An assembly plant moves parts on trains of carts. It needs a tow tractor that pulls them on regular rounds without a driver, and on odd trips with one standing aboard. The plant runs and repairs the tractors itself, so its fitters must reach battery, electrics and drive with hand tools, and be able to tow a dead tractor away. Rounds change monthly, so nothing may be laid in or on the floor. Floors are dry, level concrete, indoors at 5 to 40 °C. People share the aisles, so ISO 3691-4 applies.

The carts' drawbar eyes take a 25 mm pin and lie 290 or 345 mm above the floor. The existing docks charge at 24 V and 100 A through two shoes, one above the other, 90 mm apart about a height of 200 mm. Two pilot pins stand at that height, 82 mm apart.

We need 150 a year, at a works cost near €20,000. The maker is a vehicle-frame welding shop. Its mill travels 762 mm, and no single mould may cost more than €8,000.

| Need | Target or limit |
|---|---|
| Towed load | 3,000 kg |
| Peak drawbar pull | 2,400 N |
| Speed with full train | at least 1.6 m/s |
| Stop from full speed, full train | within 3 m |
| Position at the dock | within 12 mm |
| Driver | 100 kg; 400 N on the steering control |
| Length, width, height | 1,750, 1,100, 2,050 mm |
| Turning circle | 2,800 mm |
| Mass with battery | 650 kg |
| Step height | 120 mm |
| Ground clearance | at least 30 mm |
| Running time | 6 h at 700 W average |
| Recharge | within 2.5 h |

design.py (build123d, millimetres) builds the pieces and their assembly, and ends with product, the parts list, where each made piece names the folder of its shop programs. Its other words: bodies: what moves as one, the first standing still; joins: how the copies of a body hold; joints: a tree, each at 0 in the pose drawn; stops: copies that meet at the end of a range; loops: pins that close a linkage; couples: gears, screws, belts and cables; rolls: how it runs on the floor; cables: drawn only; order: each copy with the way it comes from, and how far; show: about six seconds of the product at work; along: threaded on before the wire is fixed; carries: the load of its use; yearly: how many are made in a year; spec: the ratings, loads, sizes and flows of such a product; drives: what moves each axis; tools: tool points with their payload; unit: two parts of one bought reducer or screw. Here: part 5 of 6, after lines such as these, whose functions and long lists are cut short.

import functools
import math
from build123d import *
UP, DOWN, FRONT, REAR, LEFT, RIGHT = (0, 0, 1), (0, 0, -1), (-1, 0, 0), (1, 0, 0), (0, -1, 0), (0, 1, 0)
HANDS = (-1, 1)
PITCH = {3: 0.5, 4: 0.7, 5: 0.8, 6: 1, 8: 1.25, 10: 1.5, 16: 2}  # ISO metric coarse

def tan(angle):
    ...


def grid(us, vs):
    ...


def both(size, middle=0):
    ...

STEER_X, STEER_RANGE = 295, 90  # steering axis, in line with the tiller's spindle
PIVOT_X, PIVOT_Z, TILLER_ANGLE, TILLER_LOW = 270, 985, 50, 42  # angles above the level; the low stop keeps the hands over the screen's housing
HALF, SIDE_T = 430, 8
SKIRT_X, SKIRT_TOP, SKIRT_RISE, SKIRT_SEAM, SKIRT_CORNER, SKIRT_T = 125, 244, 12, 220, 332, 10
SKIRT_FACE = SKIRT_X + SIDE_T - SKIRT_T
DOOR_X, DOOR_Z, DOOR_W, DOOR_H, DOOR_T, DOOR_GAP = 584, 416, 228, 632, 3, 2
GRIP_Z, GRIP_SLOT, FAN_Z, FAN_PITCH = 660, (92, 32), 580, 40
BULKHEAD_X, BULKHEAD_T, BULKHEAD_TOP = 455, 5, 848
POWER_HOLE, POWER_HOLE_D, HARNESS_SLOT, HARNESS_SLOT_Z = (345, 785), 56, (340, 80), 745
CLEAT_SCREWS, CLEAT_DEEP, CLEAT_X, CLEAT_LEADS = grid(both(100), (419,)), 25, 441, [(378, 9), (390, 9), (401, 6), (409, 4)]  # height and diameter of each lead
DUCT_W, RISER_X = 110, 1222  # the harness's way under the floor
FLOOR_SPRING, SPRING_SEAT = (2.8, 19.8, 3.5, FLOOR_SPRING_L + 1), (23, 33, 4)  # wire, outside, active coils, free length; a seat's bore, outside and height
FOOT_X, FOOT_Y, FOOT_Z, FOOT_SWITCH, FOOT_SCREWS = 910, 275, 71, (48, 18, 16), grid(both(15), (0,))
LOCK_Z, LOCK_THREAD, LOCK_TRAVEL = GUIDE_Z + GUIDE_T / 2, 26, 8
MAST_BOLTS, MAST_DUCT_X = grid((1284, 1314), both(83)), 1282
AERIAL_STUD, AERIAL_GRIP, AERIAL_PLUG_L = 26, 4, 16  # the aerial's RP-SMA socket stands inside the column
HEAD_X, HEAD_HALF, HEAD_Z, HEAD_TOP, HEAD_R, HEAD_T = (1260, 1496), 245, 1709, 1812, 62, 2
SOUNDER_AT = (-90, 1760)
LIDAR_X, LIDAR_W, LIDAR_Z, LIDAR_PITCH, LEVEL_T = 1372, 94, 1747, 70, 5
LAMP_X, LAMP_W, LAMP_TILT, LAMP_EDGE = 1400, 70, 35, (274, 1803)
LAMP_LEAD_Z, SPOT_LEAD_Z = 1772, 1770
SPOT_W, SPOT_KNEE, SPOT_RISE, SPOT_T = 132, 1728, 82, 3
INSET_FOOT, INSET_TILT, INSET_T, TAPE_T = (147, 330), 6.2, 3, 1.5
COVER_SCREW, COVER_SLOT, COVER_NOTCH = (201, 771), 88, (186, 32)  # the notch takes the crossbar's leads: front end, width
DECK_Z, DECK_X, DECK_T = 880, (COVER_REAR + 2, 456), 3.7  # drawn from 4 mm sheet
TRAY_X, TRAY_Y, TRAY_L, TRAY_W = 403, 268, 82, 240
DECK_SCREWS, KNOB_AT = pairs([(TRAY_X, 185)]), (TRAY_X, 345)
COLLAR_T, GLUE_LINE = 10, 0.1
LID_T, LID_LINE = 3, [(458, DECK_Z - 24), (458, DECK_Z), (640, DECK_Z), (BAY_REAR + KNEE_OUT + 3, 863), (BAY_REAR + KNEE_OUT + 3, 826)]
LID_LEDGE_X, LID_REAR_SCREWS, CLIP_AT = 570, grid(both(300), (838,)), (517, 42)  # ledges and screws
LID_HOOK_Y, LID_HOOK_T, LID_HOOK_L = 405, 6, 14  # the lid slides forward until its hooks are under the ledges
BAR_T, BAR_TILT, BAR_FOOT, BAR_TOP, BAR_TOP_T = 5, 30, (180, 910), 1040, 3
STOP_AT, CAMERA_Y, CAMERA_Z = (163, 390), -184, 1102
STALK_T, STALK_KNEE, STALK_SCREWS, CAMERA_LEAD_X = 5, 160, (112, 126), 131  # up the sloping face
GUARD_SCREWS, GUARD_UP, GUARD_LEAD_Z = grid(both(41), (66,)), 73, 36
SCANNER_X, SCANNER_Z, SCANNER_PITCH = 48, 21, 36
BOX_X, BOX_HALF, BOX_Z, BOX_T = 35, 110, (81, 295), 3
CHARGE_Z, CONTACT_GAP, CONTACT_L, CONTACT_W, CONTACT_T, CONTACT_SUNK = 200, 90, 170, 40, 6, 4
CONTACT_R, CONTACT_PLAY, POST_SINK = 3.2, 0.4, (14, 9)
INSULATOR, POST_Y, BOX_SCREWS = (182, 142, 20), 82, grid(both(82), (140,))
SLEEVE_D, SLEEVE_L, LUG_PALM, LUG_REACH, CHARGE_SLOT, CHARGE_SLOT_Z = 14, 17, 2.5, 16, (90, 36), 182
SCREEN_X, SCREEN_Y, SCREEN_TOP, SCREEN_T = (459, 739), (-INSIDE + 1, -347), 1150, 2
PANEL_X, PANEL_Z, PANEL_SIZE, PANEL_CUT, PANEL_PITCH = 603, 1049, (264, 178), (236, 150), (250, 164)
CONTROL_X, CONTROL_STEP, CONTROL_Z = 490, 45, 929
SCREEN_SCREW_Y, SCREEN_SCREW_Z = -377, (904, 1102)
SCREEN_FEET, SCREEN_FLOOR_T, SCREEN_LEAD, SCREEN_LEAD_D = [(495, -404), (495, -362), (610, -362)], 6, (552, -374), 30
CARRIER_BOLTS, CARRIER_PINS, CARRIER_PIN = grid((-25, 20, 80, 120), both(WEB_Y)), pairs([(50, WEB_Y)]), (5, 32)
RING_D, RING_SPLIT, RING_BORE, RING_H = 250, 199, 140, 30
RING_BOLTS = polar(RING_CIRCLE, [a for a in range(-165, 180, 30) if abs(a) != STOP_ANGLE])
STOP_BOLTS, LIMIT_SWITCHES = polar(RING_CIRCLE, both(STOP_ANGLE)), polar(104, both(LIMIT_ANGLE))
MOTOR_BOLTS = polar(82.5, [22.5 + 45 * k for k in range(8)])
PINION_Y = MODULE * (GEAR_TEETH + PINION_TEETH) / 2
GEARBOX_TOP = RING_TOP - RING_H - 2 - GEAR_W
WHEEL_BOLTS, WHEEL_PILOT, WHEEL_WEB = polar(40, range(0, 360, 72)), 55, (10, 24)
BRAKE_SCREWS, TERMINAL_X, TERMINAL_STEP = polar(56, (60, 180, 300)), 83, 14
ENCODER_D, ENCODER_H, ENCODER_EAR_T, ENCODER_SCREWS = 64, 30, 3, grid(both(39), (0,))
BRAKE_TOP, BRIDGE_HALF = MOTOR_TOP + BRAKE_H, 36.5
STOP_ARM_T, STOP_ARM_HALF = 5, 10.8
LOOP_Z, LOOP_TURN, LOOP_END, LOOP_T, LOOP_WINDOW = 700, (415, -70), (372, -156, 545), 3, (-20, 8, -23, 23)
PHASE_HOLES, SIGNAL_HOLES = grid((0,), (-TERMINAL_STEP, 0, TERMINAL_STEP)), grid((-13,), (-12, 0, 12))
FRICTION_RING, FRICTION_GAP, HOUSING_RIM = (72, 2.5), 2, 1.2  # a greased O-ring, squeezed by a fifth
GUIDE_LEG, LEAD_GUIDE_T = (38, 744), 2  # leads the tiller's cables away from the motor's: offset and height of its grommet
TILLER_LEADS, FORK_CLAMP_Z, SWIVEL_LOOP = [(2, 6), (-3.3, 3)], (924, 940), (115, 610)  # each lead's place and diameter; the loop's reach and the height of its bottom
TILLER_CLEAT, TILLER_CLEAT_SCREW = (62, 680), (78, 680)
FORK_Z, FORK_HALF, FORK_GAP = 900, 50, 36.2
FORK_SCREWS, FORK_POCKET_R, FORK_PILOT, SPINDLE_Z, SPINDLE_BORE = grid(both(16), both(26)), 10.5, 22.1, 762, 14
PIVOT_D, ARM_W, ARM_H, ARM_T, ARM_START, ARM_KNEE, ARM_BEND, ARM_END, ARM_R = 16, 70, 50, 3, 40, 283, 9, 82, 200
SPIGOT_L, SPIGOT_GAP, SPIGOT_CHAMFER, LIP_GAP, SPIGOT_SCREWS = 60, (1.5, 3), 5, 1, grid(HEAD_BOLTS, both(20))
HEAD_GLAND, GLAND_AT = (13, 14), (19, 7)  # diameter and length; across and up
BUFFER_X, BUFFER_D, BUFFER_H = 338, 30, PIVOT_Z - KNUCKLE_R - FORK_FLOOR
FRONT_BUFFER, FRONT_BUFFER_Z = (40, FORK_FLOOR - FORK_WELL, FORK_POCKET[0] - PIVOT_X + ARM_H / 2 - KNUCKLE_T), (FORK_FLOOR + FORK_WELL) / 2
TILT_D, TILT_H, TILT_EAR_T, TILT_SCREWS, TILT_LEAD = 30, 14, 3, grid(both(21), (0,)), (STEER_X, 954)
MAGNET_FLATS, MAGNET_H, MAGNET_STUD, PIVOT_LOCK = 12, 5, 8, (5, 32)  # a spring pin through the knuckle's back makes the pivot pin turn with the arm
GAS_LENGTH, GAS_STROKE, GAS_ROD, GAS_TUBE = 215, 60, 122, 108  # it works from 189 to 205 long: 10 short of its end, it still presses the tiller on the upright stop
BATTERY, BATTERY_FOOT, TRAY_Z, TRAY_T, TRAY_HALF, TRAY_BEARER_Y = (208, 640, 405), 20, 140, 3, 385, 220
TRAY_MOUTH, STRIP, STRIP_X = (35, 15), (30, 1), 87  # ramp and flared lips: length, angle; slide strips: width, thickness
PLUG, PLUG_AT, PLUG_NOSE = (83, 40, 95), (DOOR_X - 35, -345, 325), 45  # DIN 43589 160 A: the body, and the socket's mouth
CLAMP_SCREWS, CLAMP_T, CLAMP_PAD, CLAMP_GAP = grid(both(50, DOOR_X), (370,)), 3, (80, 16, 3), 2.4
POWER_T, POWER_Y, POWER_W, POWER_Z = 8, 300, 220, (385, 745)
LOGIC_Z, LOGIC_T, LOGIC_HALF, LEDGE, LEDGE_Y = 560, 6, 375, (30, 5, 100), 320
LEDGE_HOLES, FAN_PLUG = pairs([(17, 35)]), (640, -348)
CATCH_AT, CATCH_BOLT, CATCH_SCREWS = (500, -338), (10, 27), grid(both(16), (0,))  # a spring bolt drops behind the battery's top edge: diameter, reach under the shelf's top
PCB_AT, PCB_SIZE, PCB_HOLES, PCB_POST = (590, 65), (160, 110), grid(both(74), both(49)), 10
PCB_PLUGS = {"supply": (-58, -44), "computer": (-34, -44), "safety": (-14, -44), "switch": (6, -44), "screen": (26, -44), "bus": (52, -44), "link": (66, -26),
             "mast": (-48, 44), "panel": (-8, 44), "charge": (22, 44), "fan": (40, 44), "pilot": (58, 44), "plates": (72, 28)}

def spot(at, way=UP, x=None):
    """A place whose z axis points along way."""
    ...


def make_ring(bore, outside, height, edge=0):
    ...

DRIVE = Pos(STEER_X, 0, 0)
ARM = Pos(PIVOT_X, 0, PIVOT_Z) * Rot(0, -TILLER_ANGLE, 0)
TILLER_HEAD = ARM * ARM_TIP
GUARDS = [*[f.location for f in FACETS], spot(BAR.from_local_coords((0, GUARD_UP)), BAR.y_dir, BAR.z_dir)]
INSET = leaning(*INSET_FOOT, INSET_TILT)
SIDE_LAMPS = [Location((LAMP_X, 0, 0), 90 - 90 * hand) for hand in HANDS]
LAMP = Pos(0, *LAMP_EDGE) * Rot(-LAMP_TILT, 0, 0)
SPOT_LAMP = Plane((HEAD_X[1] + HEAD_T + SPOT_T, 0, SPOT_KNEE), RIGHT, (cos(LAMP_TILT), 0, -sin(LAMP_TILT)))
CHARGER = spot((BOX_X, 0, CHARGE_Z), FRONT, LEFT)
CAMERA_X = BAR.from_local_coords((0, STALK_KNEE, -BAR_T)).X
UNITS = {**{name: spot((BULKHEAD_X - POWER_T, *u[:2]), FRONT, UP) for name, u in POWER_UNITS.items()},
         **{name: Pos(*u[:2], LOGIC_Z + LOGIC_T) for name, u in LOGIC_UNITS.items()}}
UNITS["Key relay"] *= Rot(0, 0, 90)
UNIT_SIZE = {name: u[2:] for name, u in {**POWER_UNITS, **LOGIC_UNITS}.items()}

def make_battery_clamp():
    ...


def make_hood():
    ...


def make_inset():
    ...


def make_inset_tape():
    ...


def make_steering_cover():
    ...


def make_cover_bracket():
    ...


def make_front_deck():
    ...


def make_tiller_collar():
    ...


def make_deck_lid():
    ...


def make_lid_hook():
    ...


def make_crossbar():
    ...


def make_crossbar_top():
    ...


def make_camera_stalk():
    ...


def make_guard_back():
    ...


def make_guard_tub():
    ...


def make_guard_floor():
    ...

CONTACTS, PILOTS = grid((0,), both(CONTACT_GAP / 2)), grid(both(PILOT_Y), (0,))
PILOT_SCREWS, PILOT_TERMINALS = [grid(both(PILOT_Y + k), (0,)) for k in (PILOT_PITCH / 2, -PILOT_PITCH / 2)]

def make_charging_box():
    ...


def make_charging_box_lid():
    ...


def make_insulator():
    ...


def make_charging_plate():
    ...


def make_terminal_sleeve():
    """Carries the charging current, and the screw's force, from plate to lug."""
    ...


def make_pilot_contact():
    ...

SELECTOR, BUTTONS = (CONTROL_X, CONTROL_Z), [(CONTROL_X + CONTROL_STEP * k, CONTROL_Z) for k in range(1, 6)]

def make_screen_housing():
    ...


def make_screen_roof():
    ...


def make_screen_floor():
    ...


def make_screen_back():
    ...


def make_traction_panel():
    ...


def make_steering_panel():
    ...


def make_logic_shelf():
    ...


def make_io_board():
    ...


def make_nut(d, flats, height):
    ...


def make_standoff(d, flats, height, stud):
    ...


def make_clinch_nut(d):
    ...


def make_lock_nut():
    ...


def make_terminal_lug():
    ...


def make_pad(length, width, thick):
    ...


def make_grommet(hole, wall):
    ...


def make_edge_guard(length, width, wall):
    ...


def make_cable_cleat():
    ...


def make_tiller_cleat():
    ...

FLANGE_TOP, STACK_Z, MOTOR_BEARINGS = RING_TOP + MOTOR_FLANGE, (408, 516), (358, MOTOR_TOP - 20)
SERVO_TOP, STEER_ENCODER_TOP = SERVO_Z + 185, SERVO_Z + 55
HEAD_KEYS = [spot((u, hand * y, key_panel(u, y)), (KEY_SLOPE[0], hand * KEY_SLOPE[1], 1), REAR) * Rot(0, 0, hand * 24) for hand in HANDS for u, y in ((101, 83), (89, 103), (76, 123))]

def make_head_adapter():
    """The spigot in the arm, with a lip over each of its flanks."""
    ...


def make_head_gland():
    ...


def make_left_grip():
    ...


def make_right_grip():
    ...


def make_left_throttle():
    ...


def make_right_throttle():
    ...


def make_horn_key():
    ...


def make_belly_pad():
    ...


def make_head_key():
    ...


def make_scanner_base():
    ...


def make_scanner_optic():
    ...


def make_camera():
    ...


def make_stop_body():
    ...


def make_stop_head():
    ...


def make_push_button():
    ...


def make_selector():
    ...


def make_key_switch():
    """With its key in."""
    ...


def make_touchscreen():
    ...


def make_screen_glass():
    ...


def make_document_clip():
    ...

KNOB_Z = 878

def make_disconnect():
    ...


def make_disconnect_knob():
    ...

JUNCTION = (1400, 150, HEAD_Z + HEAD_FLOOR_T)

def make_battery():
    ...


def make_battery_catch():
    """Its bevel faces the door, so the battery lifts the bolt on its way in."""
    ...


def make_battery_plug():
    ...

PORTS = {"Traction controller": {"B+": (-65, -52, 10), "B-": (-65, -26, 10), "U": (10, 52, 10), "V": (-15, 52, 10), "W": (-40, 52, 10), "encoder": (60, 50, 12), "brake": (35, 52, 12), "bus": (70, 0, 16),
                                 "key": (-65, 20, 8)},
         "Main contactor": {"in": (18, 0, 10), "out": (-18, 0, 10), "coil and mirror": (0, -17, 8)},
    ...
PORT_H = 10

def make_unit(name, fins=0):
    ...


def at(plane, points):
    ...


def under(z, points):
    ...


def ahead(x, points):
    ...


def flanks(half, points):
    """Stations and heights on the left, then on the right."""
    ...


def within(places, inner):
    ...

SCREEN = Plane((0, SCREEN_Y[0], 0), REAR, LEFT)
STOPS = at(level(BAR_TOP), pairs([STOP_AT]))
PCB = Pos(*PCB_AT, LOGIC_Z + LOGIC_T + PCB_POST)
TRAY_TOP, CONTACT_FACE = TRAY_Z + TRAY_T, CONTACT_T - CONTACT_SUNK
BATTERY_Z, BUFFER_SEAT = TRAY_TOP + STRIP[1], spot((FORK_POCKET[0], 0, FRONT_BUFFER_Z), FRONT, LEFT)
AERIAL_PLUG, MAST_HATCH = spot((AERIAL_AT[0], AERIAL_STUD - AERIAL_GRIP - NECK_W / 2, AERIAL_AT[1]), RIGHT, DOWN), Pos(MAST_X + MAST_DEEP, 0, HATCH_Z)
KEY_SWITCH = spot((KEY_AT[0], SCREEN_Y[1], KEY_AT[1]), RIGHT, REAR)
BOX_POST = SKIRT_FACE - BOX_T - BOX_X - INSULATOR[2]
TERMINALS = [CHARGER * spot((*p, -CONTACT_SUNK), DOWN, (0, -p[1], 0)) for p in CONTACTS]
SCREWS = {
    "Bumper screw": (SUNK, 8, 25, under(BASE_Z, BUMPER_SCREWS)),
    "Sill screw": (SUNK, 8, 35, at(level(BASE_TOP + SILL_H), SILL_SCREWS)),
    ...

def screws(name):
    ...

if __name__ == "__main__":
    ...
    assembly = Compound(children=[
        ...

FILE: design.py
        TILLER_HEAD * make_head_adapter(),  # Head adapter-1
        TILLER_HEAD * spot((-SPIGOT_L, *GLAND_AT), FRONT) * make_head_gland(),  # Head gland-1
        TILLER_HEAD * make_left_grip(),  # Left grip-1
        TILLER_HEAD * make_right_grip(),  # Right grip-1
        TILLER_HEAD * make_left_throttle(),  # Left throttle-1
        TILLER_HEAD * make_right_throttle(),  # Right throttle-1
        TILLER_HEAD * make_horn_key(),  # Horn key-1
        TILLER_HEAD * make_belly_pad(),  # Belly pad-1
        *[place * make_head_key() for place in within([TILLER_HEAD], HEAD_KEYS)],  # Head key

        Pos() * make_hood(),  # Hood-1
        INSET.location * make_inset_tape(),  # Inset tape-1
        INSET.offset(TAPE_T).location * make_inset(),  # Inset-1
        *[guard * spot((-SIDE_T, 0, GUARD_LEAD_Z), FRONT) * make_grommet(16, SIDE_T) for guard in GUARDS[:2]],  # Skirt grommet
        GUARDS[2] * spot((-BAR_T, 0, GUARD_LEAD_Z), FRONT) * make_grommet(16, BAR_T),  # Crossbar grommet-1
        *[place * make_grommet(10, HEAD_T) for place in flanks(HEAD_HALF, [(LAMP_X, LAMP_LEAD_Z)])],  # Lamp grommet
        spot((HEAD_X[1], 0, SPOT_LEAD_Z), FRONT) * make_grommet(10, HEAD_T),  # Spot grommet-1
        Pos(CAMERA_LEAD_X, CAMERA_Y, BAR_TOP) * make_grommet(10, BAR_TOP_T),  # Camera grommet-1
        Pos(*SCREEN_LEAD, DECK_Z + SCREEN_FLOOR_T) * make_grommet(SCREEN_LEAD_D, SCREEN_FLOOR_T + LID_T),  # Screen grommet-1
        spot((BULKHEAD_X, -POWER_HOLE[0], POWER_HOLE[1]), FRONT) * make_grommet(POWER_HOLE_D, BULKHEAD_T),  # Power grommet-1
        spot((BULKHEAD_X, 0, HARNESS_SLOT_Z), FRONT, LEFT) * make_edge_guard(*HARNESS_SLOT, BULKHEAD_T),  # Harness edge guard-1
        spot((SKIRT_FACE, 0, CHARGE_SLOT_Z), FRONT, UP) * make_edge_guard(*CHARGE_SLOT, SKIRT_T),  # Skirt edge guard-1
        *[Pos(0, y, 0) * make_cable_cleat() for y, _ in CLEAT_SCREWS],  # Cable cleat
        Pos() * make_tiller_cleat(),  # Tiller cleat-1
        Pos() * make_steering_cover(),  # Steering cover-1
        Pos(COVER_SCREW[0], 0, 0) * make_cover_bracket(),  # Cover bracket-1
        Pos() * make_front_deck(),  # Front deck-1
        Pos(0, 0, DECK_Z + GLUE_LINE) * make_tiller_collar(),  # Tiller collar-1
        Pos() * make_deck_lid(),  # Deck lid-1
        *[Pos(LID_LEDGE_X + LEDGE[2] / 2 + 1, y, DECK_Z - LID_T) * make_lid_hook() for y in both(LID_HOOK_Y)],  # Lid hook
        Pos(*CLIP_AT, DECK_Z) * make_document_clip(),  # Document clip-1
        Pos(*KNOB_AT, BULKHEAD_TOP) * make_disconnect(),  # Disconnect-1
        Pos(*KNOB_AT, KNOB_Z) * make_disconnect_knob(),  # Disconnect knob-1

        Pos() * make_crossbar(),  # Crossbar-1
        Pos(0, 0, BAR_TOP) * make_crossbar_top(),  # Crossbar top-1
        *[place * make_stop_body() for place in STOPS],  # Stop body
        *[place * make_stop_head() for place in STOPS],  # Stop head
        *[place * make_ring(24.2, 42, 1) for place in STOPS],  # Stop collar
        *[place * make_nut(22, 27, 6) for place in within(STOPS, [Pos(0, 0, -BAR_TOP_T - 6)])],  # Stop nut
        Pos(0, CAMERA_Y, 0) * make_camera_stalk(),  # Camera stalk-1
        spot((CAMERA_X, CAMERA_Y, CAMERA_Z), FRONT, LEFT) * make_camera(),  # Camera-1
        *[place * make_guard_back() for place in GUARDS],  # Guard back
        *[place * make_guard_tub() for place in GUARDS],  # Guard tub
        *[place * make_guard_floor() for place in GUARDS],  # Guard floor
        *[place * make_scanner_base() for place in within(GUARDS, [Pos(SCANNER_X, 0, SCANNER_Z)])],  # Scanner base
        *[place * make_scanner_optic() for place in within(GUARDS, [Pos(SCANNER_X, 0, SCANNER_Z + 38)])],  # Scanner optic
        Pos() * make_charging_box(),  # Charging box-1
        Pos(0, 0, BOX_Z[1]) * make_charging_box_lid(),  # Charging box lid-1
        *[place * make_standoff(6, 10, BOX_POST, 12) for place in ahead(SKIRT_FACE - BOX_T, grid(both(POST_Y), (CHARGE_Z,)))],  # Box post
        CHARGER * make_insulator(),  # Insulator-1
        *[place * make_ring(6.4, 12, 1.6) for place in at(CHARGER * Pos(0, 0, -POST_SINK[1]), grid(both(POST_Y), (0,)))],  # Insulator washer
        *[place * make_charging_plate() for place in at(CHARGER * Pos(0, 0, CONTACT_FACE), CONTACTS)],  # Charging plate
        *[place * make_pilot_contact() for place in at(CHARGER * Pos(0, 0, CONTACT_FACE), PILOTS)],  # Pilot contact
        *[place * make_terminal_sleeve() for place in TERMINALS],  # Terminal sleeve
        *[place * make_terminal_lug() for place in within(TERMINALS, [Pos(0, 0, SLEEVE_L)])],  # Terminal lug
        *[place * make_ring(6.4, 12, 1.6) for place in within(TERMINALS, [Pos(0, 0, SLEEVE_L + LUG_PALM)])],  # Terminal washer
        *[place * make_lock_nut() for place in within(TERMINALS, [Pos(0, 0, SLEEVE_L + LUG_PALM + 1.6)])],  # Terminal nut
        *[place * make_nut(4, 7, 3.2) for place in within([CHARGER], under(-INSULATOR[2], PILOT_TERMINALS))],  # Pilot nut

        Pos() * make_screen_housing(),  # Screen housing-1
        Pos(0, 0, SCREEN_TOP) * make_screen_roof(),  # Screen roof-1
        Pos(0, 0, DECK_Z) * make_screen_floor(),  # Screen floor-1
        Pos() * make_screen_back(),  # Screen back-1
        *[spot((x - hand * 2 * SCREEN_T, SCREEN_SCREW_Y, z), (-hand, 0, 0)) * make_clinch_nut(4) for x, hand in zip(SCREEN_X, HANDS) for z in SCREEN_SCREW_Z],  # Screen nut
        SCREEN.location * Pos(PANEL_X, PANEL_Z) * make_touchscreen(),  # Touchscreen-1
        SCREEN.location * Pos(PANEL_X, PANEL_Z) * make_screen_glass(),  # Screen glass-1
        SCREEN.location * Pos(*SELECTOR) * make_selector(),  # Selector-1
        SCREEN.location * Pos(*SELECTOR, -SCREEN_T - 6) * make_nut(22, 27, 6),  # Selector nut-1
        KEY_SWITCH * make_key_switch(),  # Key switch-1
        KEY_SWITCH * Pos(0, 0, -SCREEN_T - 6) * make_nut(22, 27, 6),  # Key switch nut-1
        *[place * make_push_button() for place in at(SCREEN, BUTTONS)],  # Push button
        *[place * make_nut(19, 22, 3) for place in at(SCREEN.offset(-SCREEN_T - 3), BUTTONS)],  # Button nut

        Pos(DOOR_X, 0, BATTERY_Z) * make_battery(),  # Battery-1
        Pos(*PLUG_AT) * make_battery_plug(),  # Battery plug-1
        *[Location((DOOR_X, 0, TRAY_TOP), 90 - 90 * hand) * make_battery_clamp() for hand in HANDS],  # Battery clamp
        Pos(DOOR_X, -BATTERY[1] / 2 - 12, BATTERY_Z + BATTERY_FOOT + CLAMP_GAP) * make_pad(*CLAMP_PAD),  # Clamp pad-1
        Pos(*CATCH_AT, LOGIC_Z + LOGIC_T) * make_battery_catch(),  # Battery catch-1
        Pos(BULKHEAD_X, -POWER_Y, 0) * make_traction_panel(),  # Traction panel-1
        Pos(BULKHEAD_X, POWER_Y, 0) * make_steering_panel(),  # Steering panel-1
        Pos(0, 0, LOGIC_Z) * make_logic_shelf(),  # Logic shelf-1
        UNITS["Traction controller"] * make_unit("Traction controller"),  # Traction controller-1
        UNITS["Main contactor"] * make_unit("Main contactor"),  # Main contactor-1
        UNITS["Line contactor"] * make_unit("Line contactor"),  # Line contactor-1
        UNITS["Main fuse"] * make_unit("Main fuse"),  # Main fuse-1
        UNITS["Steering controller"] * make_unit("Steering controller"),  # Steering controller-1
        UNITS["Converter"] * make_unit("Converter"),  # Converter-1
        UNITS["Key relay"] * make_unit("Key relay"),  # Key relay-1
        UNITS["Charge contactor"] * make_unit("Charge contactor"),  # Charge contactor-1
        UNITS["Fuse block"] * make_unit("Fuse block"),  # Fuse block-1
        UNITS["Navigation computer"] * make_unit("Navigation computer", fins=13),  # Navigation computer-1
        UNITS["Safety controller"] * make_unit("Safety controller"),  # Safety controller-1
        UNITS["Ethernet switch"] * make_unit("Ethernet switch"),  # Ethernet switch-1
        UNITS["Wi-Fi client"] * make_unit("Wi-Fi client"),  # Wi-Fi client-1
        PCB * make_io_board(),  # IO board-1
        *[place * make_standoff(3, 5.5, PCB_POST, 6) for place in at(PCB * Pos(0, 0, -PCB_POST), PCB_HOLES)],  # Board post

        *screws("Bumper screw"),  # Bumper screw
        *screws("Sill screw"),  # Sill screw
        *screws("Strap screw"),  # Strap screw
        *screws("Skirt screw"),  # Skirt screw
        *screws("Hitch bolt"),  # Hitch bolt
        *screws("Cap screw"),  # Cap screw
        *screws("Axle bolt"),  # Axle bolt
        *screws("Rail bolt"),  # Rail bolt
        *screws("Backrest screw"),  # Backrest screw
        *screws("Mast bolt"),  # Mast bolt
        *screws("Neck screw"),  # Neck screw
        *screws("Head cover screw"),  # Head cover screw
        *screws("Post screw"),  # Post screw
        *screws("Lidar screw"),  # Lidar screw
        *screws("Side lamp screw"),  # Side lamp screw
        *screws("Spot lamp screw"),  # Spot lamp screw
        *screws("Wheel bolt"),  # Wheel bolt
        *screws("Motor bolt"),  # Motor bolt
        *screws("Stop arm bolt"),  # Stop arm bolt
        *screws("Brake screw"),  # Brake screw
        *screws("Ring bolt"),  # Ring bolt
        *screws("Carrier bolt"),  # Carrier bolt
        *screws("Stop bolt"),  # Stop bolt
        *screws("Servo screw"),  # Servo screw
        *screws("Pinion screw"),  # Pinion screw
        *screws("Head plate screw"),  # Head plate screw
        *screws("Housing screw"),  # Housing screw
        *screws("Swivel arm screw"),  # Swivel arm screw
        *screws("Sensor screw"),  # Sensor screw
        *screws("Fork screw"),  # Fork screw
        *screws("Anchor screw"),  # Anchor screw
        *screws("Buffer screw"),  # Buffer screw
        *screws("Tiller head screw"),  # Tiller head screw
        *screws("Disconnect screw"),  # Disconnect screw
        *screws("Bracket screw"),  # Bracket screw
        *screws("Hood screw"),  # Hood screw
        *screws("Cover screw"),  # Cover screw
        *screws("Deck screw"),  # Deck screw
        *screws("Lid screw"),  # Lid screw
        *screws("Crossbar bolt"),  # Crossbar bolt
        *screws("Stalk screw"),  # Stalk screw
        *screws("Camera screw"),  # Camera screw
        *screws("Guard screw"),  # Guard screw
        *screws("Tub screw"),  # Tub screw
        *screws("Scanner screw"),  # Scanner screw
        *screws("Box screw"),  # Box screw
        *screws("Insulator screw"),  # Insulator screw
        *screws("Contact screw"),  # Contact screw
        *screws("Terminal screw"),  # Terminal screw
        *screws("Pilot screw"),  # Pilot screw
        *screws("Pilot terminal screw"),  # Pilot terminal screw
        *screws("Screen foot screw"),  # Screen foot screw
        *screws("Touchscreen screw"),  # Touchscreen screw
        *screws("Screen back screw"),  # Screen back screw
        *screws("Magnet screw"),  # Magnet screw
        *screws("Fan screw"),  # Fan screw
        *screws("Clamp screw"),  # Clamp screw
        *screws("Catch screw"),  # Catch screw
        *screws("Panel screw"),  # Panel screw
        *screws("Cleat screw"),  # Cleat screw
        *screws("Shelf screw"),  # Shelf screw
        *screws("Power unit screw"),  # Power unit screw
        *screws("Logic unit screw"),  # Logic unit screw
        *screws("Board screw"),  # Board screw
        *screws("Foot switch screw"),  # Foot switch screw
    ])


# Cables. A route's corners lie on the chassis, or are (body, point) or (body, point, direction).
# Between cleats, clamps and grommets the runs are sleeved and tied to the walls every 150

def cable(d, colour, *route):
    route = [c if isinstance(c, tuple) and isinstance(c[0], str) else ("chassis", c) for c in route]
    points, through = [Vector(c[1]) for c in route], []
    for k, (c, p) in enumerate(zip(route, points)):
        before, after = (p - points[max(k - 1, 0)]), (points[min(k + 1, len(points) - 1)] - p)
        if len(c) > 2 or not before.length or not after.length:
            places = [(p, Vector(c[2]) if len(c) > 2 else before + after)]
        else:
            room = min(leg.length * (0.95 if j in (0, len(route) - 1) or len(route[j]) > 2 else 0.49) for j, leg in ((k - 1, before), (k + 1, after)))
            run = min(max(4.4 * d * tan(before.get_angle(after) / 2), 10), room)
            places = [(p - before.normalized() * run, before), (p + after.normalized() * run, after)]
        through += [[c[0], [round(v, 1) for v in q], [round(v, 3) for v in way.normalized()]] for q, way in places]
    return {"d": d, "finish": f"{colour} rubber", "through": through}


def port(unit, name, lift=0):
    return tuple((UNITS[unit] * Pos(*PORTS[unit][name][:2], UNIT_SIZE[unit][2] + PORT_H + lift)).position)


def plug(name, pin=0):
    return tuple((PCB * Pos(*PCB_PLUGS[name], 8)).position + (1.25 * pin, 0, 0))


def local(place, *points):
    return [tuple((place * Pos(*p)).position) for p in points]


def on(body, *points):
    return [(body, p) for p in points]


def down_to(end, z):
    return [(*end[:2], z), end]


def arch(start, end, z):
    return [start, (*start[:2], z), *down_to(end, z)]


def out_of(start, x):
    return [start, (x, *start[1:])]


def by_slot(y, z, end):
    """Through the bulkhead to the logic shelf."""
    return [(BULKHEAD_X - 35, y, z), (BULKHEAD_X + 30, y, z), *down_to(end, z)]


def by_notch(y, z):
    """From the crossbar's back through the steering cover's notch, ahead of the head plate."""
    return [(201, y, 918), (201 - 0.34 * (918 - z), y, z)]


def by_duct(start, y, z, *detour):
    """From the shelf down behind the battery, under the floor and up the spine into the mast."""
    return [start, *[(*p[:2], z) for p in (start, *detour)], *down_to((706, y, 70), z), (RISER_X, y, 70), (RISER_X, y, 560), (MAST_DUCT_X + 3, y, 700), (MAST_DUCT_X + 3, y, 900)]


def by_cleats(lead):
    return [(CLEAT_X, y, CLEAT_LEADS[lead][0]) for y in both(145)]


def by_loop(x, y):
    """Up through the clamp that steers, over and down, and up through the clamp on the chassis. The leads lie nested in both bends."""
    way = (Vector(LOOP_TURN) - Vector(STEER_X, 0)).normalized()
    inward, top, low = way.dot(Vector(x, y)), Vector(0, 0, LOOP_Z + 4), Vector(0, 0, LOOP_END[2] - 10)
    first, turn, last = Vector(STEER_X + x, y), Vector(LOOP_TURN) + Vector(x, y) - way * 2 * inward, Vector(LOOP_END[:2]) - Vector(x, y)
    return [("drive unit", first + top, UP), ("chassis", (first + turn) / 2 + top + (0, 0, 50 - inward), way), ("chassis", turn + top, DOWN), ("chassis", turn + low, DOWN),
            ("chassis", (turn + last) / 2 + low - (0, 0, (last - turn).length / 2), last - turn), ("chassis", last + low, UP), ("chassis", last + low + (0, 0, 14), UP)]


def off_loop(hole, z):
    return (LOOP_END[0] - hole[0], LOOP_END[1] - hole[1], z)


def off_plug(shift):
    """Out of the battery plug and up behind the door, with slack to lay the plug on the shelf."""
    x, y, z = PLUG_AT[0] + shift, PLUG_AT[1], PLUG_AT[2] + PLUG[2]
    return [(x, y, z), (x, y, z + 20), (x, y - 47, z + 67), (x, y - 47, 725)]


def by_spindle(lead, z, end):
    """From the fork's clamp down the hollow spindle, out to the right through the guide's grommet, and in a hanging loop to the cleat on the bulkhead."""
    shift, (reach, low) = TILLER_LEADS[lead][0], SWIVEL_LOOP
    x, y, out, low = STEER_X + shift, TILLER_CLEAT[0] - 1.5 * shift, reach - 2 * shift, low + 2 * shift
    return [*[("tiller post", (x, 0, height), DOWN) for height in (FORK_CLAMP_Z[1], FORK_CLAMP_Z[0], SPINDLE_Z + 8)], (x, 0, GUIDE_LEG[1]), (x, out, GUIDE_LEG[1]), (x + 35, out, low),
            (CLEAT_X, y, low), (CLEAT_X, y, z), (BULKHEAD_X + 30, y, z), *down_to(end, z)]


def in_arm(place, *points):
    return [("tiller arm", point, tuple(-Plane(place).x_dir)) for point in local(place, *points)]


def by_screen(x, y, z):
    return [(SCREEN_LEAD[0] + x, SCREEN_LEAD[1] + y, height) for height in (DECK_Z + 20, z)]


TRACTION, STEERING, SAFETY, NETWORK, COMPUTER = "Traction controller", "Steering controller", "Safety controller", "Ethernet switch", "Navigation computer"
MAIN, LINE, CHARGE, FUSES, RELAY = "Main contactor", "Line contactor", "Charge contactor", "Fuse block", "Key relay"

LUG, PHASE_X, ENCODER_Z = 4.5, STEER_X + TERMINAL_X, BRAKE_TOP + ENCODER_H
BUTTON_BACK, FAN_PLUG_Z = SCREEN_Y[0] + 32, LOGIC_Z + LOGIC_T + 5
ARM_LEAD = [(238, 26, 17), (184, 14, -18), (126, 27, 18), (62, 16, -17)]  # over, under the bush, over, and out
LUG_LEAD = [(LUG_REACH, 0, SLEEVE_L + z) for z in (20, 28)]
SCANNER_LEAD = [(SCANNER_X - 25, 0, GUARD_LEAD_Z), (-35, 0, GUARD_LEAD_Z)]
LIMITS = [(STEER_X + x, y, FLANGE_TOP + STOP_ARM_T + 41) for x, y in LIMIT_SWITCHES]
CABLES = [
    # Power, 25 mm2
    cable(9, "red", *off_plug(-13), *[(x, -POWER_HOLE[0] - 10, POWER_HOLE[1]) for x in (PLUG_AT[0] - 13, 396.5)], (396.5, -398, 715), (396.5, -398, 480), port("Main fuse", "in", LUG)),
    cable(9, "black", *off_plug(13), *[(x, -POWER_HOLE[0] + 10, POWER_HOLE[1]) for x in (PLUG_AT[0] + 13, 372.5)], (372.5, -335, 640), port(TRACTION, "B-", LUG)),
    cable(9, "red", port("Main fuse", "out", LUG), (396.5, -345, 378), (CLEAT_X, -240, 378), (CLEAT_X, 240, 378), (TRAY_X, 405, 378), (TRAY_X, 405, 751.5), (TRAY_X, 363, 751.5)),
    cable(9, "red", (TRAY_X, 327, 751.5), (352.5, 300, 751.5), port(CHARGE, "out", LUG)),
    cable(9, "red", port(CHARGE, "out", LUG), port(MAIN, "in", LUG)),
    cable(9, "red", port(MAIN, "out", LUG), (352.5, 235, 390), *by_cleats(1)[::-1], (352.5, -255, 390), port(LINE, "in", LUG)),
    cable(9, "red", port(LINE, "out", LUG), (352.5, -347, 500), port(TRACTION, "B+", LUG)),
    # Motor phases, 16 mm2
    *[cable(8, "orange", *on("drive unit", (PHASE_X, y, 558), (PHASE_X, y, 648), (STEER_X, y, 668)), *by_loop(x, y), off_loop((x, y), port(TRACTION, phase)[2]), port(TRACTION, phase, 4))
      for (x, y), phase in zip(PHASE_HOLES, "UVW")],
    # Charging, 25 mm2; the dock's pilot pair; the fused lead that senses the plates
    cable(9, "red", *local(TERMINALS[1], *LUG_LEAD), (152, 4, 212), (175, 265, 205), (352.5, 300, 205), port(CHARGE, "in", LUG)),
    cable(9, "black", *local(TERMINALS[0], *LUG_LEAD), (150, -4, 162), (175, -321, 175), (325, -321, 175), (325, -321, 560), port(TRACTION, "B-")),
    *[cable(3, "grey", (BOX_X + INSULATOR[2] + 8, y, CHARGE_Z), (80, y, CHARGE_Z), (105, y / 2, z), (150, y / 2, z), (168, 310, z), (250, z + 135, z), (250, z + 135, z + 470), (340, 200, z + 550),
            *by_slot(150, z + 560, plug("pilot", y / 22))) for y, z in ((-22, 176), (22, 184))],
    cable(3, "red", port(CHARGE, "in"), (357, 334, 447), *out_of(port(FUSES, "plates"), 378)[::-1]),
    cable(3, "grey", *out_of(port(FUSES, "sense"), 382), (382, 393, 520), (382, 393, 712), (385, 170, 722), *by_slot(145, 722, plug("plates"))),
    # Steering, key and logic supply, all behind the key relay
    cable(6, "red", port(CHARGE, "out", LUG), (338, 334, 440), *out_of(port(RELAY, "in"), 338)[::-1]),
    cable(6, "red", *out_of(port(RELAY, "out"), 375), (345, 366, 500), *out_of(port(FUSES, "in"), 345)[::-1]),
    cable(3, "black", *out_of(port(RELAY, "return"), 385), (385, 385, 551), (390, 398, 500), (390, 392, 437), port(FUSES, "return", 2)),
    cable(4, "red", *out_of(port(RELAY, "key"), 360), (360, 225, 630), *[(x, 80, 730) for x in (BULKHEAD_X - 35, BULKHEAD_X + 30)], (560, -95, 850), *by_screen(8.6, -1, 850)[::-1],
          *local(KEY_SWITCH, (-60, 4, -33), (-10, 4, -33))),
    cable(4, "yellow", *local(KEY_SWITCH, (-10, -4, -22), (-60, -4, -16), (-100, 20, -14)), *by_screen(1, 8.8, 840), (670, -49, 840), (670, -49, 690), port(SAFETY, "key")),
    cable(3, "grey", *out_of(port(RELAY, "wake"), 375), (375, 285, 630), *[(x, 95, 750) for x in (BULKHEAD_X - 35, BULKHEAD_X + 30)], (660, 100, 750), plug("pilot", 3)),
    cable(6, "black", port(TRACTION, "B-", LUG), (372, -300, 520), (372, -300, 401), *by_cleats(2), (365, 340, 401), *out_of(port(FUSES, "return"), 365)[::-1]),
    cable(4, "red", *out_of(port(FUSES, "key"), 385), (385, 335, 409), *by_cleats(3)[::-1], (382, -288, 409), (382, -288, 500), *out_of(port(TRACTION, "key"), 350)[::-1]),
    cable(7, "grey", *out_of(port(FUSES, "steering"), 365), *out_of(port(STEERING, "supply"), 365)[::-1]),
    cable(6, "grey", *out_of(port(FUSES, "converter"), 370), *out_of(port("Converter", "in"), 370)[::-1]),
    cable(6, "grey", *out_of(port("Converter", "out"), 365), (365, 230, 733), *by_slot(130, 730, plug("supply"))),
    cable(8, "orange", (STEER_X, PINION_Y, SERVO_TOP), (STEER_X, PINION_Y, 610), (335, 235, 610), port(STEERING, "motor")),
    cable(5, "grey", *[(STEER_X + 8, -PINION_Y, z) for z in (STEER_ENCODER_TOP, 445)], (430, -120, 445), (430, 120, 445), (360, 190, 580), (360, 235, 580), port(STEERING, "angle")),
    cable(5, "yellow", *[(STEER_X - 8, -PINION_Y, z) for z in (STEER_ENCODER_TOP, 455)], (420, -115, 455), (420, 5, 455), *by_slot(5, 720, port(SAFETY, "angle"))),
    cable(3, "grey", LIMITS[0], (*LIMITS[0][:2], 450), (180, -65, 450), (180, 100, 450), (240, 233, 635), port(STEERING, "left")),
    cable(3, "grey", LIMITS[1], (*LIMITS[1][:2], 450), (240, 140, 480), (250, 233, 650), port(STEERING, "right")),
    # The brake is fed through the safety controller's contacts; the motor encoder has a lead to each controller
    cable(5, "grey", *out_of(port(TRACTION, "brake"), 335), (335, -225, 720), (385, -165, 750), *by_slot(-156, 750, port(SAFETY, "brake in"))),
    cable(5, "yellow", *on("drive unit", *local(DRIVE, (-64, -12, 605), (-88, -12, 605), (-88, -12, 668), (*SIGNAL_HOLES[0], 668))), *by_loop(*SIGNAL_HOLES[0]),
          off_loop(SIGNAL_HOLES[0], 650), *by_slot(-140, 724, port(SAFETY, "brake out"))),
    cable(5, "yellow", *on("drive unit", *local(DRIVE, (*SIGNAL_HOLES[1], ENCODER_Z))), *by_loop(*SIGNAL_HOLES[1]), off_loop(SIGNAL_HOLES[1], 660), *by_slot(-154, 736, port(SAFETY, "speed"))),
    cable(5, "grey", *on("drive unit", *local(DRIVE, (*SIGNAL_HOLES[2], ENCODER_Z))), *by_loop(*SIGNAL_HOLES[2]), off_loop(SIGNAL_HOLES[2], 655), *out_of(port(TRACTION, "encoder"), 345)[::-1]),
    # Controllers, contactors and battery to the logic shelf
    cable(6, "grey", *out_of(port(TRACTION, "bus"), 348), (348, -270, 770), (375, -150, 770), *by_slot(-140, 770, port(SAFETY, "traction"))),
    cable(6, "grey", *out_of(port(STEERING, "bus"), 360), (360, 215, 745), *by_slot(110, 745, port(SAFETY, "steering"))),
    cable(4, "yellow", *out_of(port(MAIN, "coil and mirror"), 340), (345, 205, 520), (380, 150, 600), (370, 90, 715), *by_slot(90, 715, port(SAFETY, "main"))),
    cable(4, "yellow", *out_of(port(LINE, "coil and mirror"), 335), (335, -200, 520), (335, -200, 690), (385, -125, 714), *by_slot(-122, 714, port(SAFETY, "line"))),
    cable(4, "grey", *out_of(port(CHARGE, "coil"), 335), (335, 317, 700), (385, 138, 712), *by_slot(130, 712, plug("charge"))),
    cable(4, "yellow", *out_of(port(CHARGE, "mirror"), 335), (335, 283, 690), (375, 115, 712), *by_slot(113, 712, port(SAFETY, "charge"))),
    cable(4, "grey", *off_plug(0), *down_to(plug("bus"), 725)),
    # Tiller head, tilt sensor and swivel sensor. Between gland and fork clamp the head's lead lies in two bows, which give the 20 that the upright tiller needs and 15 more
    cable(6, "black", *in_arm(TILLER_HEAD, (-SPIGOT_L, *GLAND_AT), (-SPIGOT_L - HEAD_GLAND[1], *GLAND_AT)), *in_arm(ARM, *ARM_LEAD), ("tiller post", (STEER_X + 4, 18, 980), DOWN),
          *by_spindle(0, 760, port(SAFETY, "tiller"))),
    cable(3, "yellow", *on("tiller post", *[(PIVOT_X, FORK_HALF + TILT_H + y, PIVOT_Z) for y in (0, 14)], *[(TILT_LEAD[0], y, TILT_LEAD[1]) for y in (FORK_HALF + TILT_H + 14, FORK_GAP - 10)],
                           (STEER_X + TILLER_LEADS[1][0], 0, TILT_LEAD[1] + 2)), *by_spindle(1, 752, port(SAFETY, "tilt"))),
    cable(4, "yellow", (STEER_X + 35, 0, 784), (380, 0, 784), *by_slot(0, 775, port(SAFETY, "swivel"))),
    # Stop buttons, scanners and camera; no lead passes through the hood
    *[cable(5, "yellow", *[(STOP_AT[0], hand * STOP_AT[1], z) for z in (BAR_TOP - 44, 962)], (182, hand * 55, 932), *by_notch(hand * 9, 818), (300, hand * 105, 808),
            *by_slot(hand * 115, 778, port(SAFETY, name))) for hand, name in ((-1, "left stop"), (1, "right stop"))],
    *[cable(6, "black", *local(GUARDS[hand > 0], *SCANNER_LEAD), (285, hand * 385, 260), (285, hand * 385, 630), (330, hand * 290, 725), (385, hand * 170, 760),
            *by_slot(hand * 130, 760, port(SAFETY, name))) for hand, name in ((-1, "left scanner"), (1, "right scanner"))],
    cable(5, "black", *local(GUARDS[2], *SCANNER_LEAD), *by_notch(3, 806), (300, 90, 796), *by_slot(100, 770, port(NETWORK, "X1"))),
    cable(4, "black", (CAMERA_X, CAMERA_Y + 18, CAMERA_Z - 16), (CAMERA_LEAD_X, CAMERA_Y + 18, CAMERA_Z - 16), (CAMERA_LEAD_X, CAMERA_Y, BAR_TOP + 14), (CAMERA_LEAD_X, CAMERA_Y, BAR_TOP - 15),
          (165, -150, 975), (182, -25, 950), *by_notch(-3, 806), (300, -90, 796), (390, -102, 790), *by_slot(-102, 744, port(COMPUTER, "camera"))),
    # Screen, panel, fan and foot switches
    cable(6, "black", (557, -400, 976), (557, -400, 950), *by_screen(4, -4, 800), *down_to(port(COMPUTER, "screen"), 720)),
    cable(4, "grey", (563, -394, 976), (563, -394, 950), *by_screen(4, 4, 810), *down_to(plug("screen"), 790)),
    cable(6, "grey", (535, BUTTON_BACK - 5, CONTROL_Z - 8), *by_screen(-5, -1, 820), *down_to(plug("panel"), 800)),
    cable(4, "yellow", *[(CONTROL_X + 5, y, CONTROL_Z - 6) for y in (BUTTON_BACK + 4, -362)], *by_screen(-3, 7, 835), *down_to(port(SAFETY, "panel"), 815)),
    *[cable(4, "grey", (x, BUTTON_BACK + 4 * (x == CONTROL_X), CONTROL_Z), (x, -366, CONTROL_Z), (x + CONTROL_STEP, -366, CONTROL_Z), (x + CONTROL_STEP, BUTTON_BACK, CONTROL_Z))
      for x, _ in [SELECTOR, *BUTTONS[:-1]]],
    *[lead for colour, k in (("red", -1), ("black", 1)) for lead in (  # the fan's leads have slack for lifting the door off, and a plug
        cable(2, colour, (DOOR_X + 22, -412, FAN_Z + 10 + 1.5 * k), (DOOR_X + 22, -385 - 1.5 * k, FAN_Z + 10 + 1.5 * k), (DOOR_X + 22, -385 - 1.5 * k, 690), (530, -370 - 1.5 * k, 690),
              *[(x, FAN_PLUG[1] - 1.5 * k, FAN_PLUG_Z) for x in (530, FAN_PLUG[0] - 15)]),
        cable(2, colour, *[(x, FAN_PLUG[1] - 1.5 * k, FAN_PLUG_Z) for x in (FAN_PLUG[0] + 15, 680)], (680, FAN_PLUG[1] - 1.5 * k, 682 + 1.5 * k), *down_to(plug("fan", k), 682 + 1.5 * k)))],
    *[cable(5, "yellow", (FOOT_X - FOOT_SWITCH[0] / 2, hand * FOOT_Y, 72), (750, hand * FOOT_Y, 72), (750, y, 72), *arch(port(SAFETY, name), (706, y, 72), 675)[::-1])
      for hand, y, name in ((-1, -45, "left foot"), (1, 15, "right foot"))],
    # On the shelf
    cable(5, "green", *arch(port(COMPUTER, "net"), port(NETWORK, "X6"), 705)),
    cable(5, "green", *arch(port("Wi-Fi client", "net"), port(NETWORK, "X2"), 640)),
    cable(5, "green", *arch(port(SAFETY, "net"), port(NETWORK, "X3"), 698)),
    cable(5, "grey", *arch(plug("computer"), port(COMPUTER, "supply"), 665)),
    cable(5, "grey", *arch(plug("safety"), port(SAFETY, "supply"), 672)),
    cable(5, "blue", *arch(plug("link"), port(SAFETY, "board"), 690)),
    cable(5, "blue", *arch(port(SAFETY, "computer"), port(COMPUTER, "bus"), 682)),
    cable(4, "grey", *arch(plug("switch"), port(NETWORK, "X4"), 650)),
    # Mast
    cable(6, "green", *by_duct(port(NETWORK, "X5"), -25, 636, (626, 140)), (1300, -10, 1560), (1300, 0, 1721), (LIDAR_X, 0, 1721), (LIDAR_X, 0, LIDAR_Z)),
    cable(7, "grey", *by_duct(plug("mast"), -15, 620), (1300, 28, 1560), (1300, 35, 1738), (1325, 150, 1722), (JUNCTION[0] - 30, 150, 1721)),
    cable(5, "black", *by_duct(port("Wi-Fi client", "aerial"), -34, 652, (670, 250)), (MAST_DUCT_X + 3, -34, 1330), (1318, -30, 1390), (1318, 20, 1450),  # with slack to draw the plug out of the hand hole
          *local(AERIAL_PLUG, *[(x, 0, AERIAL_PLUG_L - 4) for x in (60, 14)])),
    cable(3, "grey", (1400, 150, 1730), (1400, 150, LAMP_LEAD_Z), (LAMP_X, 258, LAMP_LEAD_Z), local(SIDE_LAMPS[1] * LAMP, (0, 14, -27))[0]),
    cable(3, "grey", (1420, 150, 1730), (1440, 130, LAMP_LEAD_Z), (1440, -130, LAMP_LEAD_Z), (LAMP_X, -200, LAMP_LEAD_Z), (LAMP_X, -258, LAMP_LEAD_Z), local(SIDE_LAMPS[0] * LAMP, (0, 14, -27))[0]),
    cable(3, "grey", (1430, 150, 1721), (1460, 150, 1721), (1460, 0, SPOT_LEAD_Z), (1505, 0, SPOT_LEAD_Z), *local(SPOT_LAMP.location, (0, SPOT_RISE - 12, -16), (0, SPOT_RISE - 12, 0))),
    *[cable(2, colour, (1380, 135, 1721 + k), (1340, 125, 1721 + k), (1316, 70, 1760 + k), (1316, SOUNDER_AT[0], 1760 + k), (HEAD_X[0] + HEAD_T + 42, SOUNDER_AT[0], SOUNDER_AT[1] + k))
      for colour, k in (("red", 2), ("black", -2))],
]


BLUE, DARK, GREY = "#5a66b0 paint", "#383838 paint", "#8a8a8a paint"
STEEL, STRONG_STEEL, SHEET, ALUMINIUM = "mild steel S235", "structural steel S355", "steel DC01", "aluminium 6061-T6"


def made(material, finish, *names):
    return {name: {"folder": name.lower().replace(" ", "_"), "material": material, "finish": finish} for name in names}


def bought(label, grams, finish="steel", material="steel", threads=()):
    return {"bought": label, "grams": grams, "finish": finish, "material": material, **({"threads": threads} if threads else {})}


def thread(d, start, end, male=False, pitch=None):
    return [{"male": male, "d": d, "pitch": pitch or PITCH[d], "from": list(start), "to": list(end)}]


def tapped(d, points, z0, z1):
    return [t for p in points for t in thread(d, (*p, z0), (*p, z1))]


def stud(d, z0, z1, pitch=None):
    return thread(d, (0, 0, z0), (0, 0, z1), True, pitch)


def standoff(d, height, length, grams):
    return bought(f"male-female hexagon standoff M{d} x {height} + {length}", grams, "zinc steel", threads=stud(d, 0, -length) + tapped(d, [(0, 0)], height, height - 2.4 * d))


def unit(label, grams, finish="black plastic"):
    return bought(label, grams, finish, "aluminium" if "plastic" not in finish else "PC-ABS")


GEARBOX = "helical-bevel traction gearbox 21.1:1, 300 N m, oil filled"
MOTOR = "three-phase traction motor 24 V 1.8 kW 3200 rpm with temperature sensor"
BRAKE, RING = "spring-applied brake 24 V 16 N m with tapped holes for release screws and encoder", "four-point slewing ring 140 x 250 x 30, sealed"
SERVO, ENCODER = "servo motor 24 V 200 W with planetary reducer 40:1", "multi-turn absolute safety encoder, 16 turns, two CAN channels, with bearing block"
TILLER, GAS_SPRING = "tiller head with throttles, keys and belly switch, CAN", f"gas spring 8/18 with eyes, stroke {GAS_STROKE}, length {GAS_LENGTH}, 750 N"
SPEED_SENSOR = "bearingless incremental safety encoder 24 V, 1024 pulses, PL d, two separate outputs, wheel with keyed 20 bore"
SCANNER, LIDAR = "safety laser scanner 24 V 4 W, 270 deg", "navigation lidar 24 V 10 W, 360 deg"
STOP, LAMP_UNIT, PANEL_PC = "emergency stop button 22 mm, two contacts", "LED line lamp 24 V 5 W, red", "touchscreen 10 inch 24 V 8 W"
DISCONNECT, SWIVEL = "battery disconnect switch 250 A with mushroom knob", "hollow-shaft angle sensor with two channels, 25 bore"
WHEEL_BEARING, TOP_BEARING = "sealed ball bearing 6206-2RS, 30 x 62 x 16", "sealed ball bearing 6007-2RS, 35 x 62 x 14"
PLUNGER, CONTACTOR = f"spring-loaded index plunger M16 x 1.5, pin 8, travel {LOCK_TRAVEL}", "contactor 24 V 150 A with mirror contact"
PIECES = {
    **made(STEEL, BLUE, "Base plate", "Left side plate", "Right side plate", "Skirt lug", "Bulkhead", "Bay wall", "Floor bearer", "Tray bearer", "Battery tray", "Ledge", "Door stop",
           "Drive carrier", "Carrier web", "Axle housing", "Axle plate", "Rear cheek", "Rear wall", "Rear beam", "Spine", "Hitch backing", "Mast shelf", "Skirt plate", "Hood tab",
           "Floor", "Door", "Hoop", "Left hand rail", "Right hand rail", "Rail plug", "Backrest frame", "Head plate", "Hood bracket", "Deck lid", "Crossbar", "Crossbar top", "Screen floor",
           "Head bar", "Bulkhead rib", "Lead bracket", "Lid ledge", "Floor stop", "Lifting lug", "Hood keeper", "Lid hook", "Spring seat", "Switch lug", "Ballast"),
    **made(SHEET, BLUE, "Rear panel", "Screen housing", "Screen roof", "Screen back"),
    **made(STEEL, DARK, "Bumper", "Sill", "Hitch plate", "Hitch jaw", "Mast column", "Mast back", "Mast foot", "Mast tongue", "Neck", "Head floor", "Spot bracket", "Tiller knuckle",
           "Tiller arm", "Arm bush", "Guard back", "Guard floor", "Charging box", "Charging box lid", "Hitch guide", "Tiller heel"),
    **made(SHEET, DARK, "Head band", "Head roof", "Head cover", "Lamp hood", "Guard tub", "Mast hatch"),
    **made(STEEL, "zinc steel", "Battery clamp", "Stop arm", "Limit bracket", "End washer", "Spring anchor", "Cover bracket", "Lead bridge", "Axle washer"), **made(SHEET, "zinc steel", "Lead guide"),
    **made(STRONG_STEEL, DARK, "Camera stalk"), **made(STRONG_STEEL, "zinc steel", "Swivel arm"),
    **made(STEEL, "steel", "Bearing spacer"),
    **made("steel C45", "steel", "Stub axle", "Spindle", "Pivot pin"),
    **made("alloy steel 42CrMo4", "steel", "Steering gear", "Pinion"),  # cut from stock that is quenched and tempered to 30 HRC
    **made("steel C45", "zinc steel", "Hitch pin"),
    **made("cast iron", DARK, "Rear hub", "Drive wheel"),
    **made(ALUMINIUM, "#d9751a paint", "Wheel cap"),
    **made(ALUMINIUM, GREY, "Tiller fork"),
    **made(ALUMINIUM, "aluminium", "Spindle housing", "Levelling plate", "Traction panel", "Steering panel", "Logic shelf"),
    **made("ABS", BLUE, "Hood", "Front deck"),
    **made("ABS", "#383838 plastic", "Inset", "Steering cover", "Tiller collar"),
    **made("acetal (POM)", "black plastic", "Insulator"),
    **made("copper", "copper", "Charging plate", "Pilot contact"), **made("copper", "tin", "Terminal sleeve"),
    **made("foam", "#383838 plastic", "Backrest"),
    **made("plywood", "walnut", "Backrest board"),
    **made("FR4", "green plastic", "IO board"),
    **{name: {"bought": f"WOOD {d}x{length}" if standard == "WOOD" else f"{standard} M{d}x{length}"} for name, (standard, d, length, _) in SCREWS.items()},
    **{name: {"bought": "{} M{}x{}".format(*SCREWS[name][:3]), "finish": "copper"} for name in ("Contact screw", "Terminal screw")},
    **{name: {"bought": standard} for name, standard in {
        "Terminal nut": "ISO7040 M6", "Terminal washer": "ISO7089 M6", "Insulator washer": "ISO7089 M6", "Pilot nut": "ISO4032 M4", "Shoulder nut": "ISO4032 M6", "Limit nut": "ISO4035 M8x1",
        "Head nut": "CLINCH M4", "Screen nut": "CLINCH M4", "Lid nut": "CLINCH M5", "Tray nut": "CLINCH M6", "Levelling nut": "ISO4032 M5", "Rail washer": "ISO7089 M10",
        "Spring pin": f"ISO2338 8x{ARM_W}", "Friction ring": "ORING {}x{}".format(*FRICTION_RING)}.items()},
    "Tongue nut": bought("hexagon weld nut M8", 6, threads=tapped(8, [(0, 0)], 0, 6.5)),
    "Retainer pin": bought("slotted spring pin ISO 8752 8 x 50, heavy duty", 11, "blackened steel", "spring steel"),
    "Pivot lock pin": bought("slotted spring pin ISO 8752 {} x {}, heavy duty".format(*PIVOT_LOCK), 3, "blackened steel", "spring steel"),
    "Carrier pin": bought("slotted spring pin ISO 8752 {} x {}, heavy duty".format(*CARRIER_PIN), 3, "blackened steel", "spring steel"),
    **{name: bought("set screw with dog point ISO 4028 M4 x 8", 0.5, "blackened steel", threads=stud(4, 0, -6)) for name in ("Hub screw", "Encoder wheel screw")},
    "Plunger body": bought(PLUNGER, 35, "blackened steel", threads=stud(16, -1, -LOCK_THREAD, 1.5)), "Plunger pin": bought(PLUNGER, 35, "black plastic"),
    "Swivel stop": bought("slotted spring pin ISO 8752 10 x 30, heavy duty", 11, "blackened steel", "spring steel"),
    "Spindle bearing inner": {"bought": "BEARING 6205"}, "Spindle bearing outer": {"bought": "BEARING 6205"},
    "Top bearing inner": bought(TOP_BEARING, 55), "Top bearing outer": bought(TOP_BEARING, 95),
    "Front buffer": bought("polyurethane stop buffer {} x {} x {}, 92 Shore A, with a sunk steel washer for M5".format(*FRONT_BUFFER), 25, "black rubber", "polyurethane rubber"),
    "Slide strip": bought("self-adhesive polyamide slide strip {} x {}, with solid lubricant".format(*STRIP), 26, "black plastic", "PA6"), "Clamp pad": bought("self-adhesive rubber pad 80 x 16 x 3", 5, "black rubber", "rubber"),
    "Terminal lug": bought("angled tubular cable lug 25 mm2, M6", 14, "tin", "copper"),
    "Lead clamp": bought("split rubber cable clamp, three holes of 8 and three of 5", 14, "black rubber", "rubber"), "Cable cleat": bought("split cable cleat for four leads", 17, "black plastic", "PP"),
    "Fork clamp": bought("split rubber cable insert 22, holes of 6 and 3", 6, "black rubber", "rubber"), "Tiller cleat": bought("split cable cleat for two leads", 11, "black plastic", "PP"),
    "Spindle bush": bought("flanged polyamide cable bush 12 x 14 x 12", 1, "black plastic", "PA6"),
    "Harness edge guard": bought("edge guard ring 340 x 80 for a wall of 5", 30, "black rubber", "rubber"), "Skirt edge guard": bought("edge guard ring 90 x 36 for a wall of 10", 11, "black rubber", "rubber"),
    "Wheel bearing inner": bought(WHEEL_BEARING, 70), "Wheel bearing outer": bought(WHEEL_BEARING, 130),
    "Rear tyre": bought("polyurethane tread 180 x 65, 93 Shore A", 880, "#d9560f plastic", "polyurethane"),
    "Drive tyre": bought("polyurethane tread 230 x 75, 93 Shore A", 1190, "#d9560f plastic", "polyurethane"),
    "Floor spring": bought("compression spring, wire {}, outside {}, {} active coils, free length {}, 36 N/mm, ends closed and ground".format(*FLOOR_SPRING), 14, "zinc steel", "spring steel"),
    "Rear buffer": bought(f"polyurethane stop buffer {BUFFER_D} x {BUFFER_H}, 92 Shore A, stud M6 x 12", 22, "black rubber", "polyurethane rubber", stud(6, 0, -12)),
    "Earth strap": bought("anti-static strap, conductive rubber", 10, "black rubber", "rubber"),
    **{name: bought(f"rubber grommet for a hole of {hole} in a wall of {wall}", grams, "black rubber", "rubber") for name, hole, wall, grams in (
        ("Guide grommet", 16, LEAD_GUIDE_T, 1.5), ("Skirt grommet", 16, SIDE_T, 2), ("Crossbar grommet", 16, BAR_T, 2), ("Lamp grommet", 10, HEAD_T, 0.5), ("Spot grommet", 10, HEAD_T, 0.5),
        ("Camera grommet", 10, BAR_TOP_T, 0.5), ("Screen grommet", SCREEN_LEAD_D, SCREEN_FLOOR_T + LID_T, 6), ("Power grommet", POWER_HOLE_D, BULKHEAD_T, 14))},
    "Inset tape": bought("double-sided acrylic foam tape 25 x 1.5", 35, "grey rubber", "foam"),
    "Grip cup": bought("self-adhesive recessed grip cup", 20, "#5a66b0 plastic", "ABS"),
    "Door magnet": bought("countersunk ferrite pot magnet 20 x 5, 25 N", 9, "nickel"),
    "Ball knob": bought("ball knob DIN 319 C40, M10", 42, "black plastic", "bakelite", tapped(10, [(0, 0)], 0, 18)),
    "Circlip": {**bought("shaft circlip DIN 471 25 x 1.2, groove 23.9 x 1.3", 2, "blackened steel", "spring steel"), "flexible": True},
    "Pivot bush": bought("flanged composite bush 16 x 18 x 12, flange 24", 6),
    "Shoulder screw": bought("pivot bolt, shank 8 x 12, thread M6", 12, "blackened steel", threads=stud(6, 0, -9.5)),
    "Motor key": bought("round-ended shaft key 6 x 6, 20 long", 5), "Pinion key": bought("round-ended shaft key 6 x 6, 20 long", 5),
    "Stop sleeve": bought("steel spacer sleeve 8.4 x 18 x 20", 31, "zinc steel"),
    "Box post": standoff(6, BOX_POST, 12, 43), "Board post": standoff(3, PCB_POST, 6, 2),
    # Drive unit
    "Gearbox case": bought(GEARBOX, 19500, GREY, "cast iron", tapped(8, MOTOR_BOLTS, GEARBOX_TOP, GEARBOX_TOP - 20)),
    "Gearbox input": bought(GEARBOX, 490), "Gearbox counter": bought(GEARBOX, 2100),
    "Gearbox output": bought(GEARBOX, 2800, threads=tapped(10, WHEEL_BOLTS, WHEEL_WEB[0], WHEEL_WEB[0] - 12)),
    "Input bearing": bought(GEARBOX, 200), "Counter bearing": bought(GEARBOX, 150), "Inner axle bearing": bought(GEARBOX, 320), "Outer axle bearing": bought(GEARBOX, 230),
    "Axle seal": bought(GEARBOX, 25, "black rubber", "rubber NBR"),
    "Slewing outer": bought(RING, 3850, threads=tapped(8, RING_BOLTS + STOP_BOLTS, 0, -RING_H)), "Slewing inner": bought(RING, 3700),
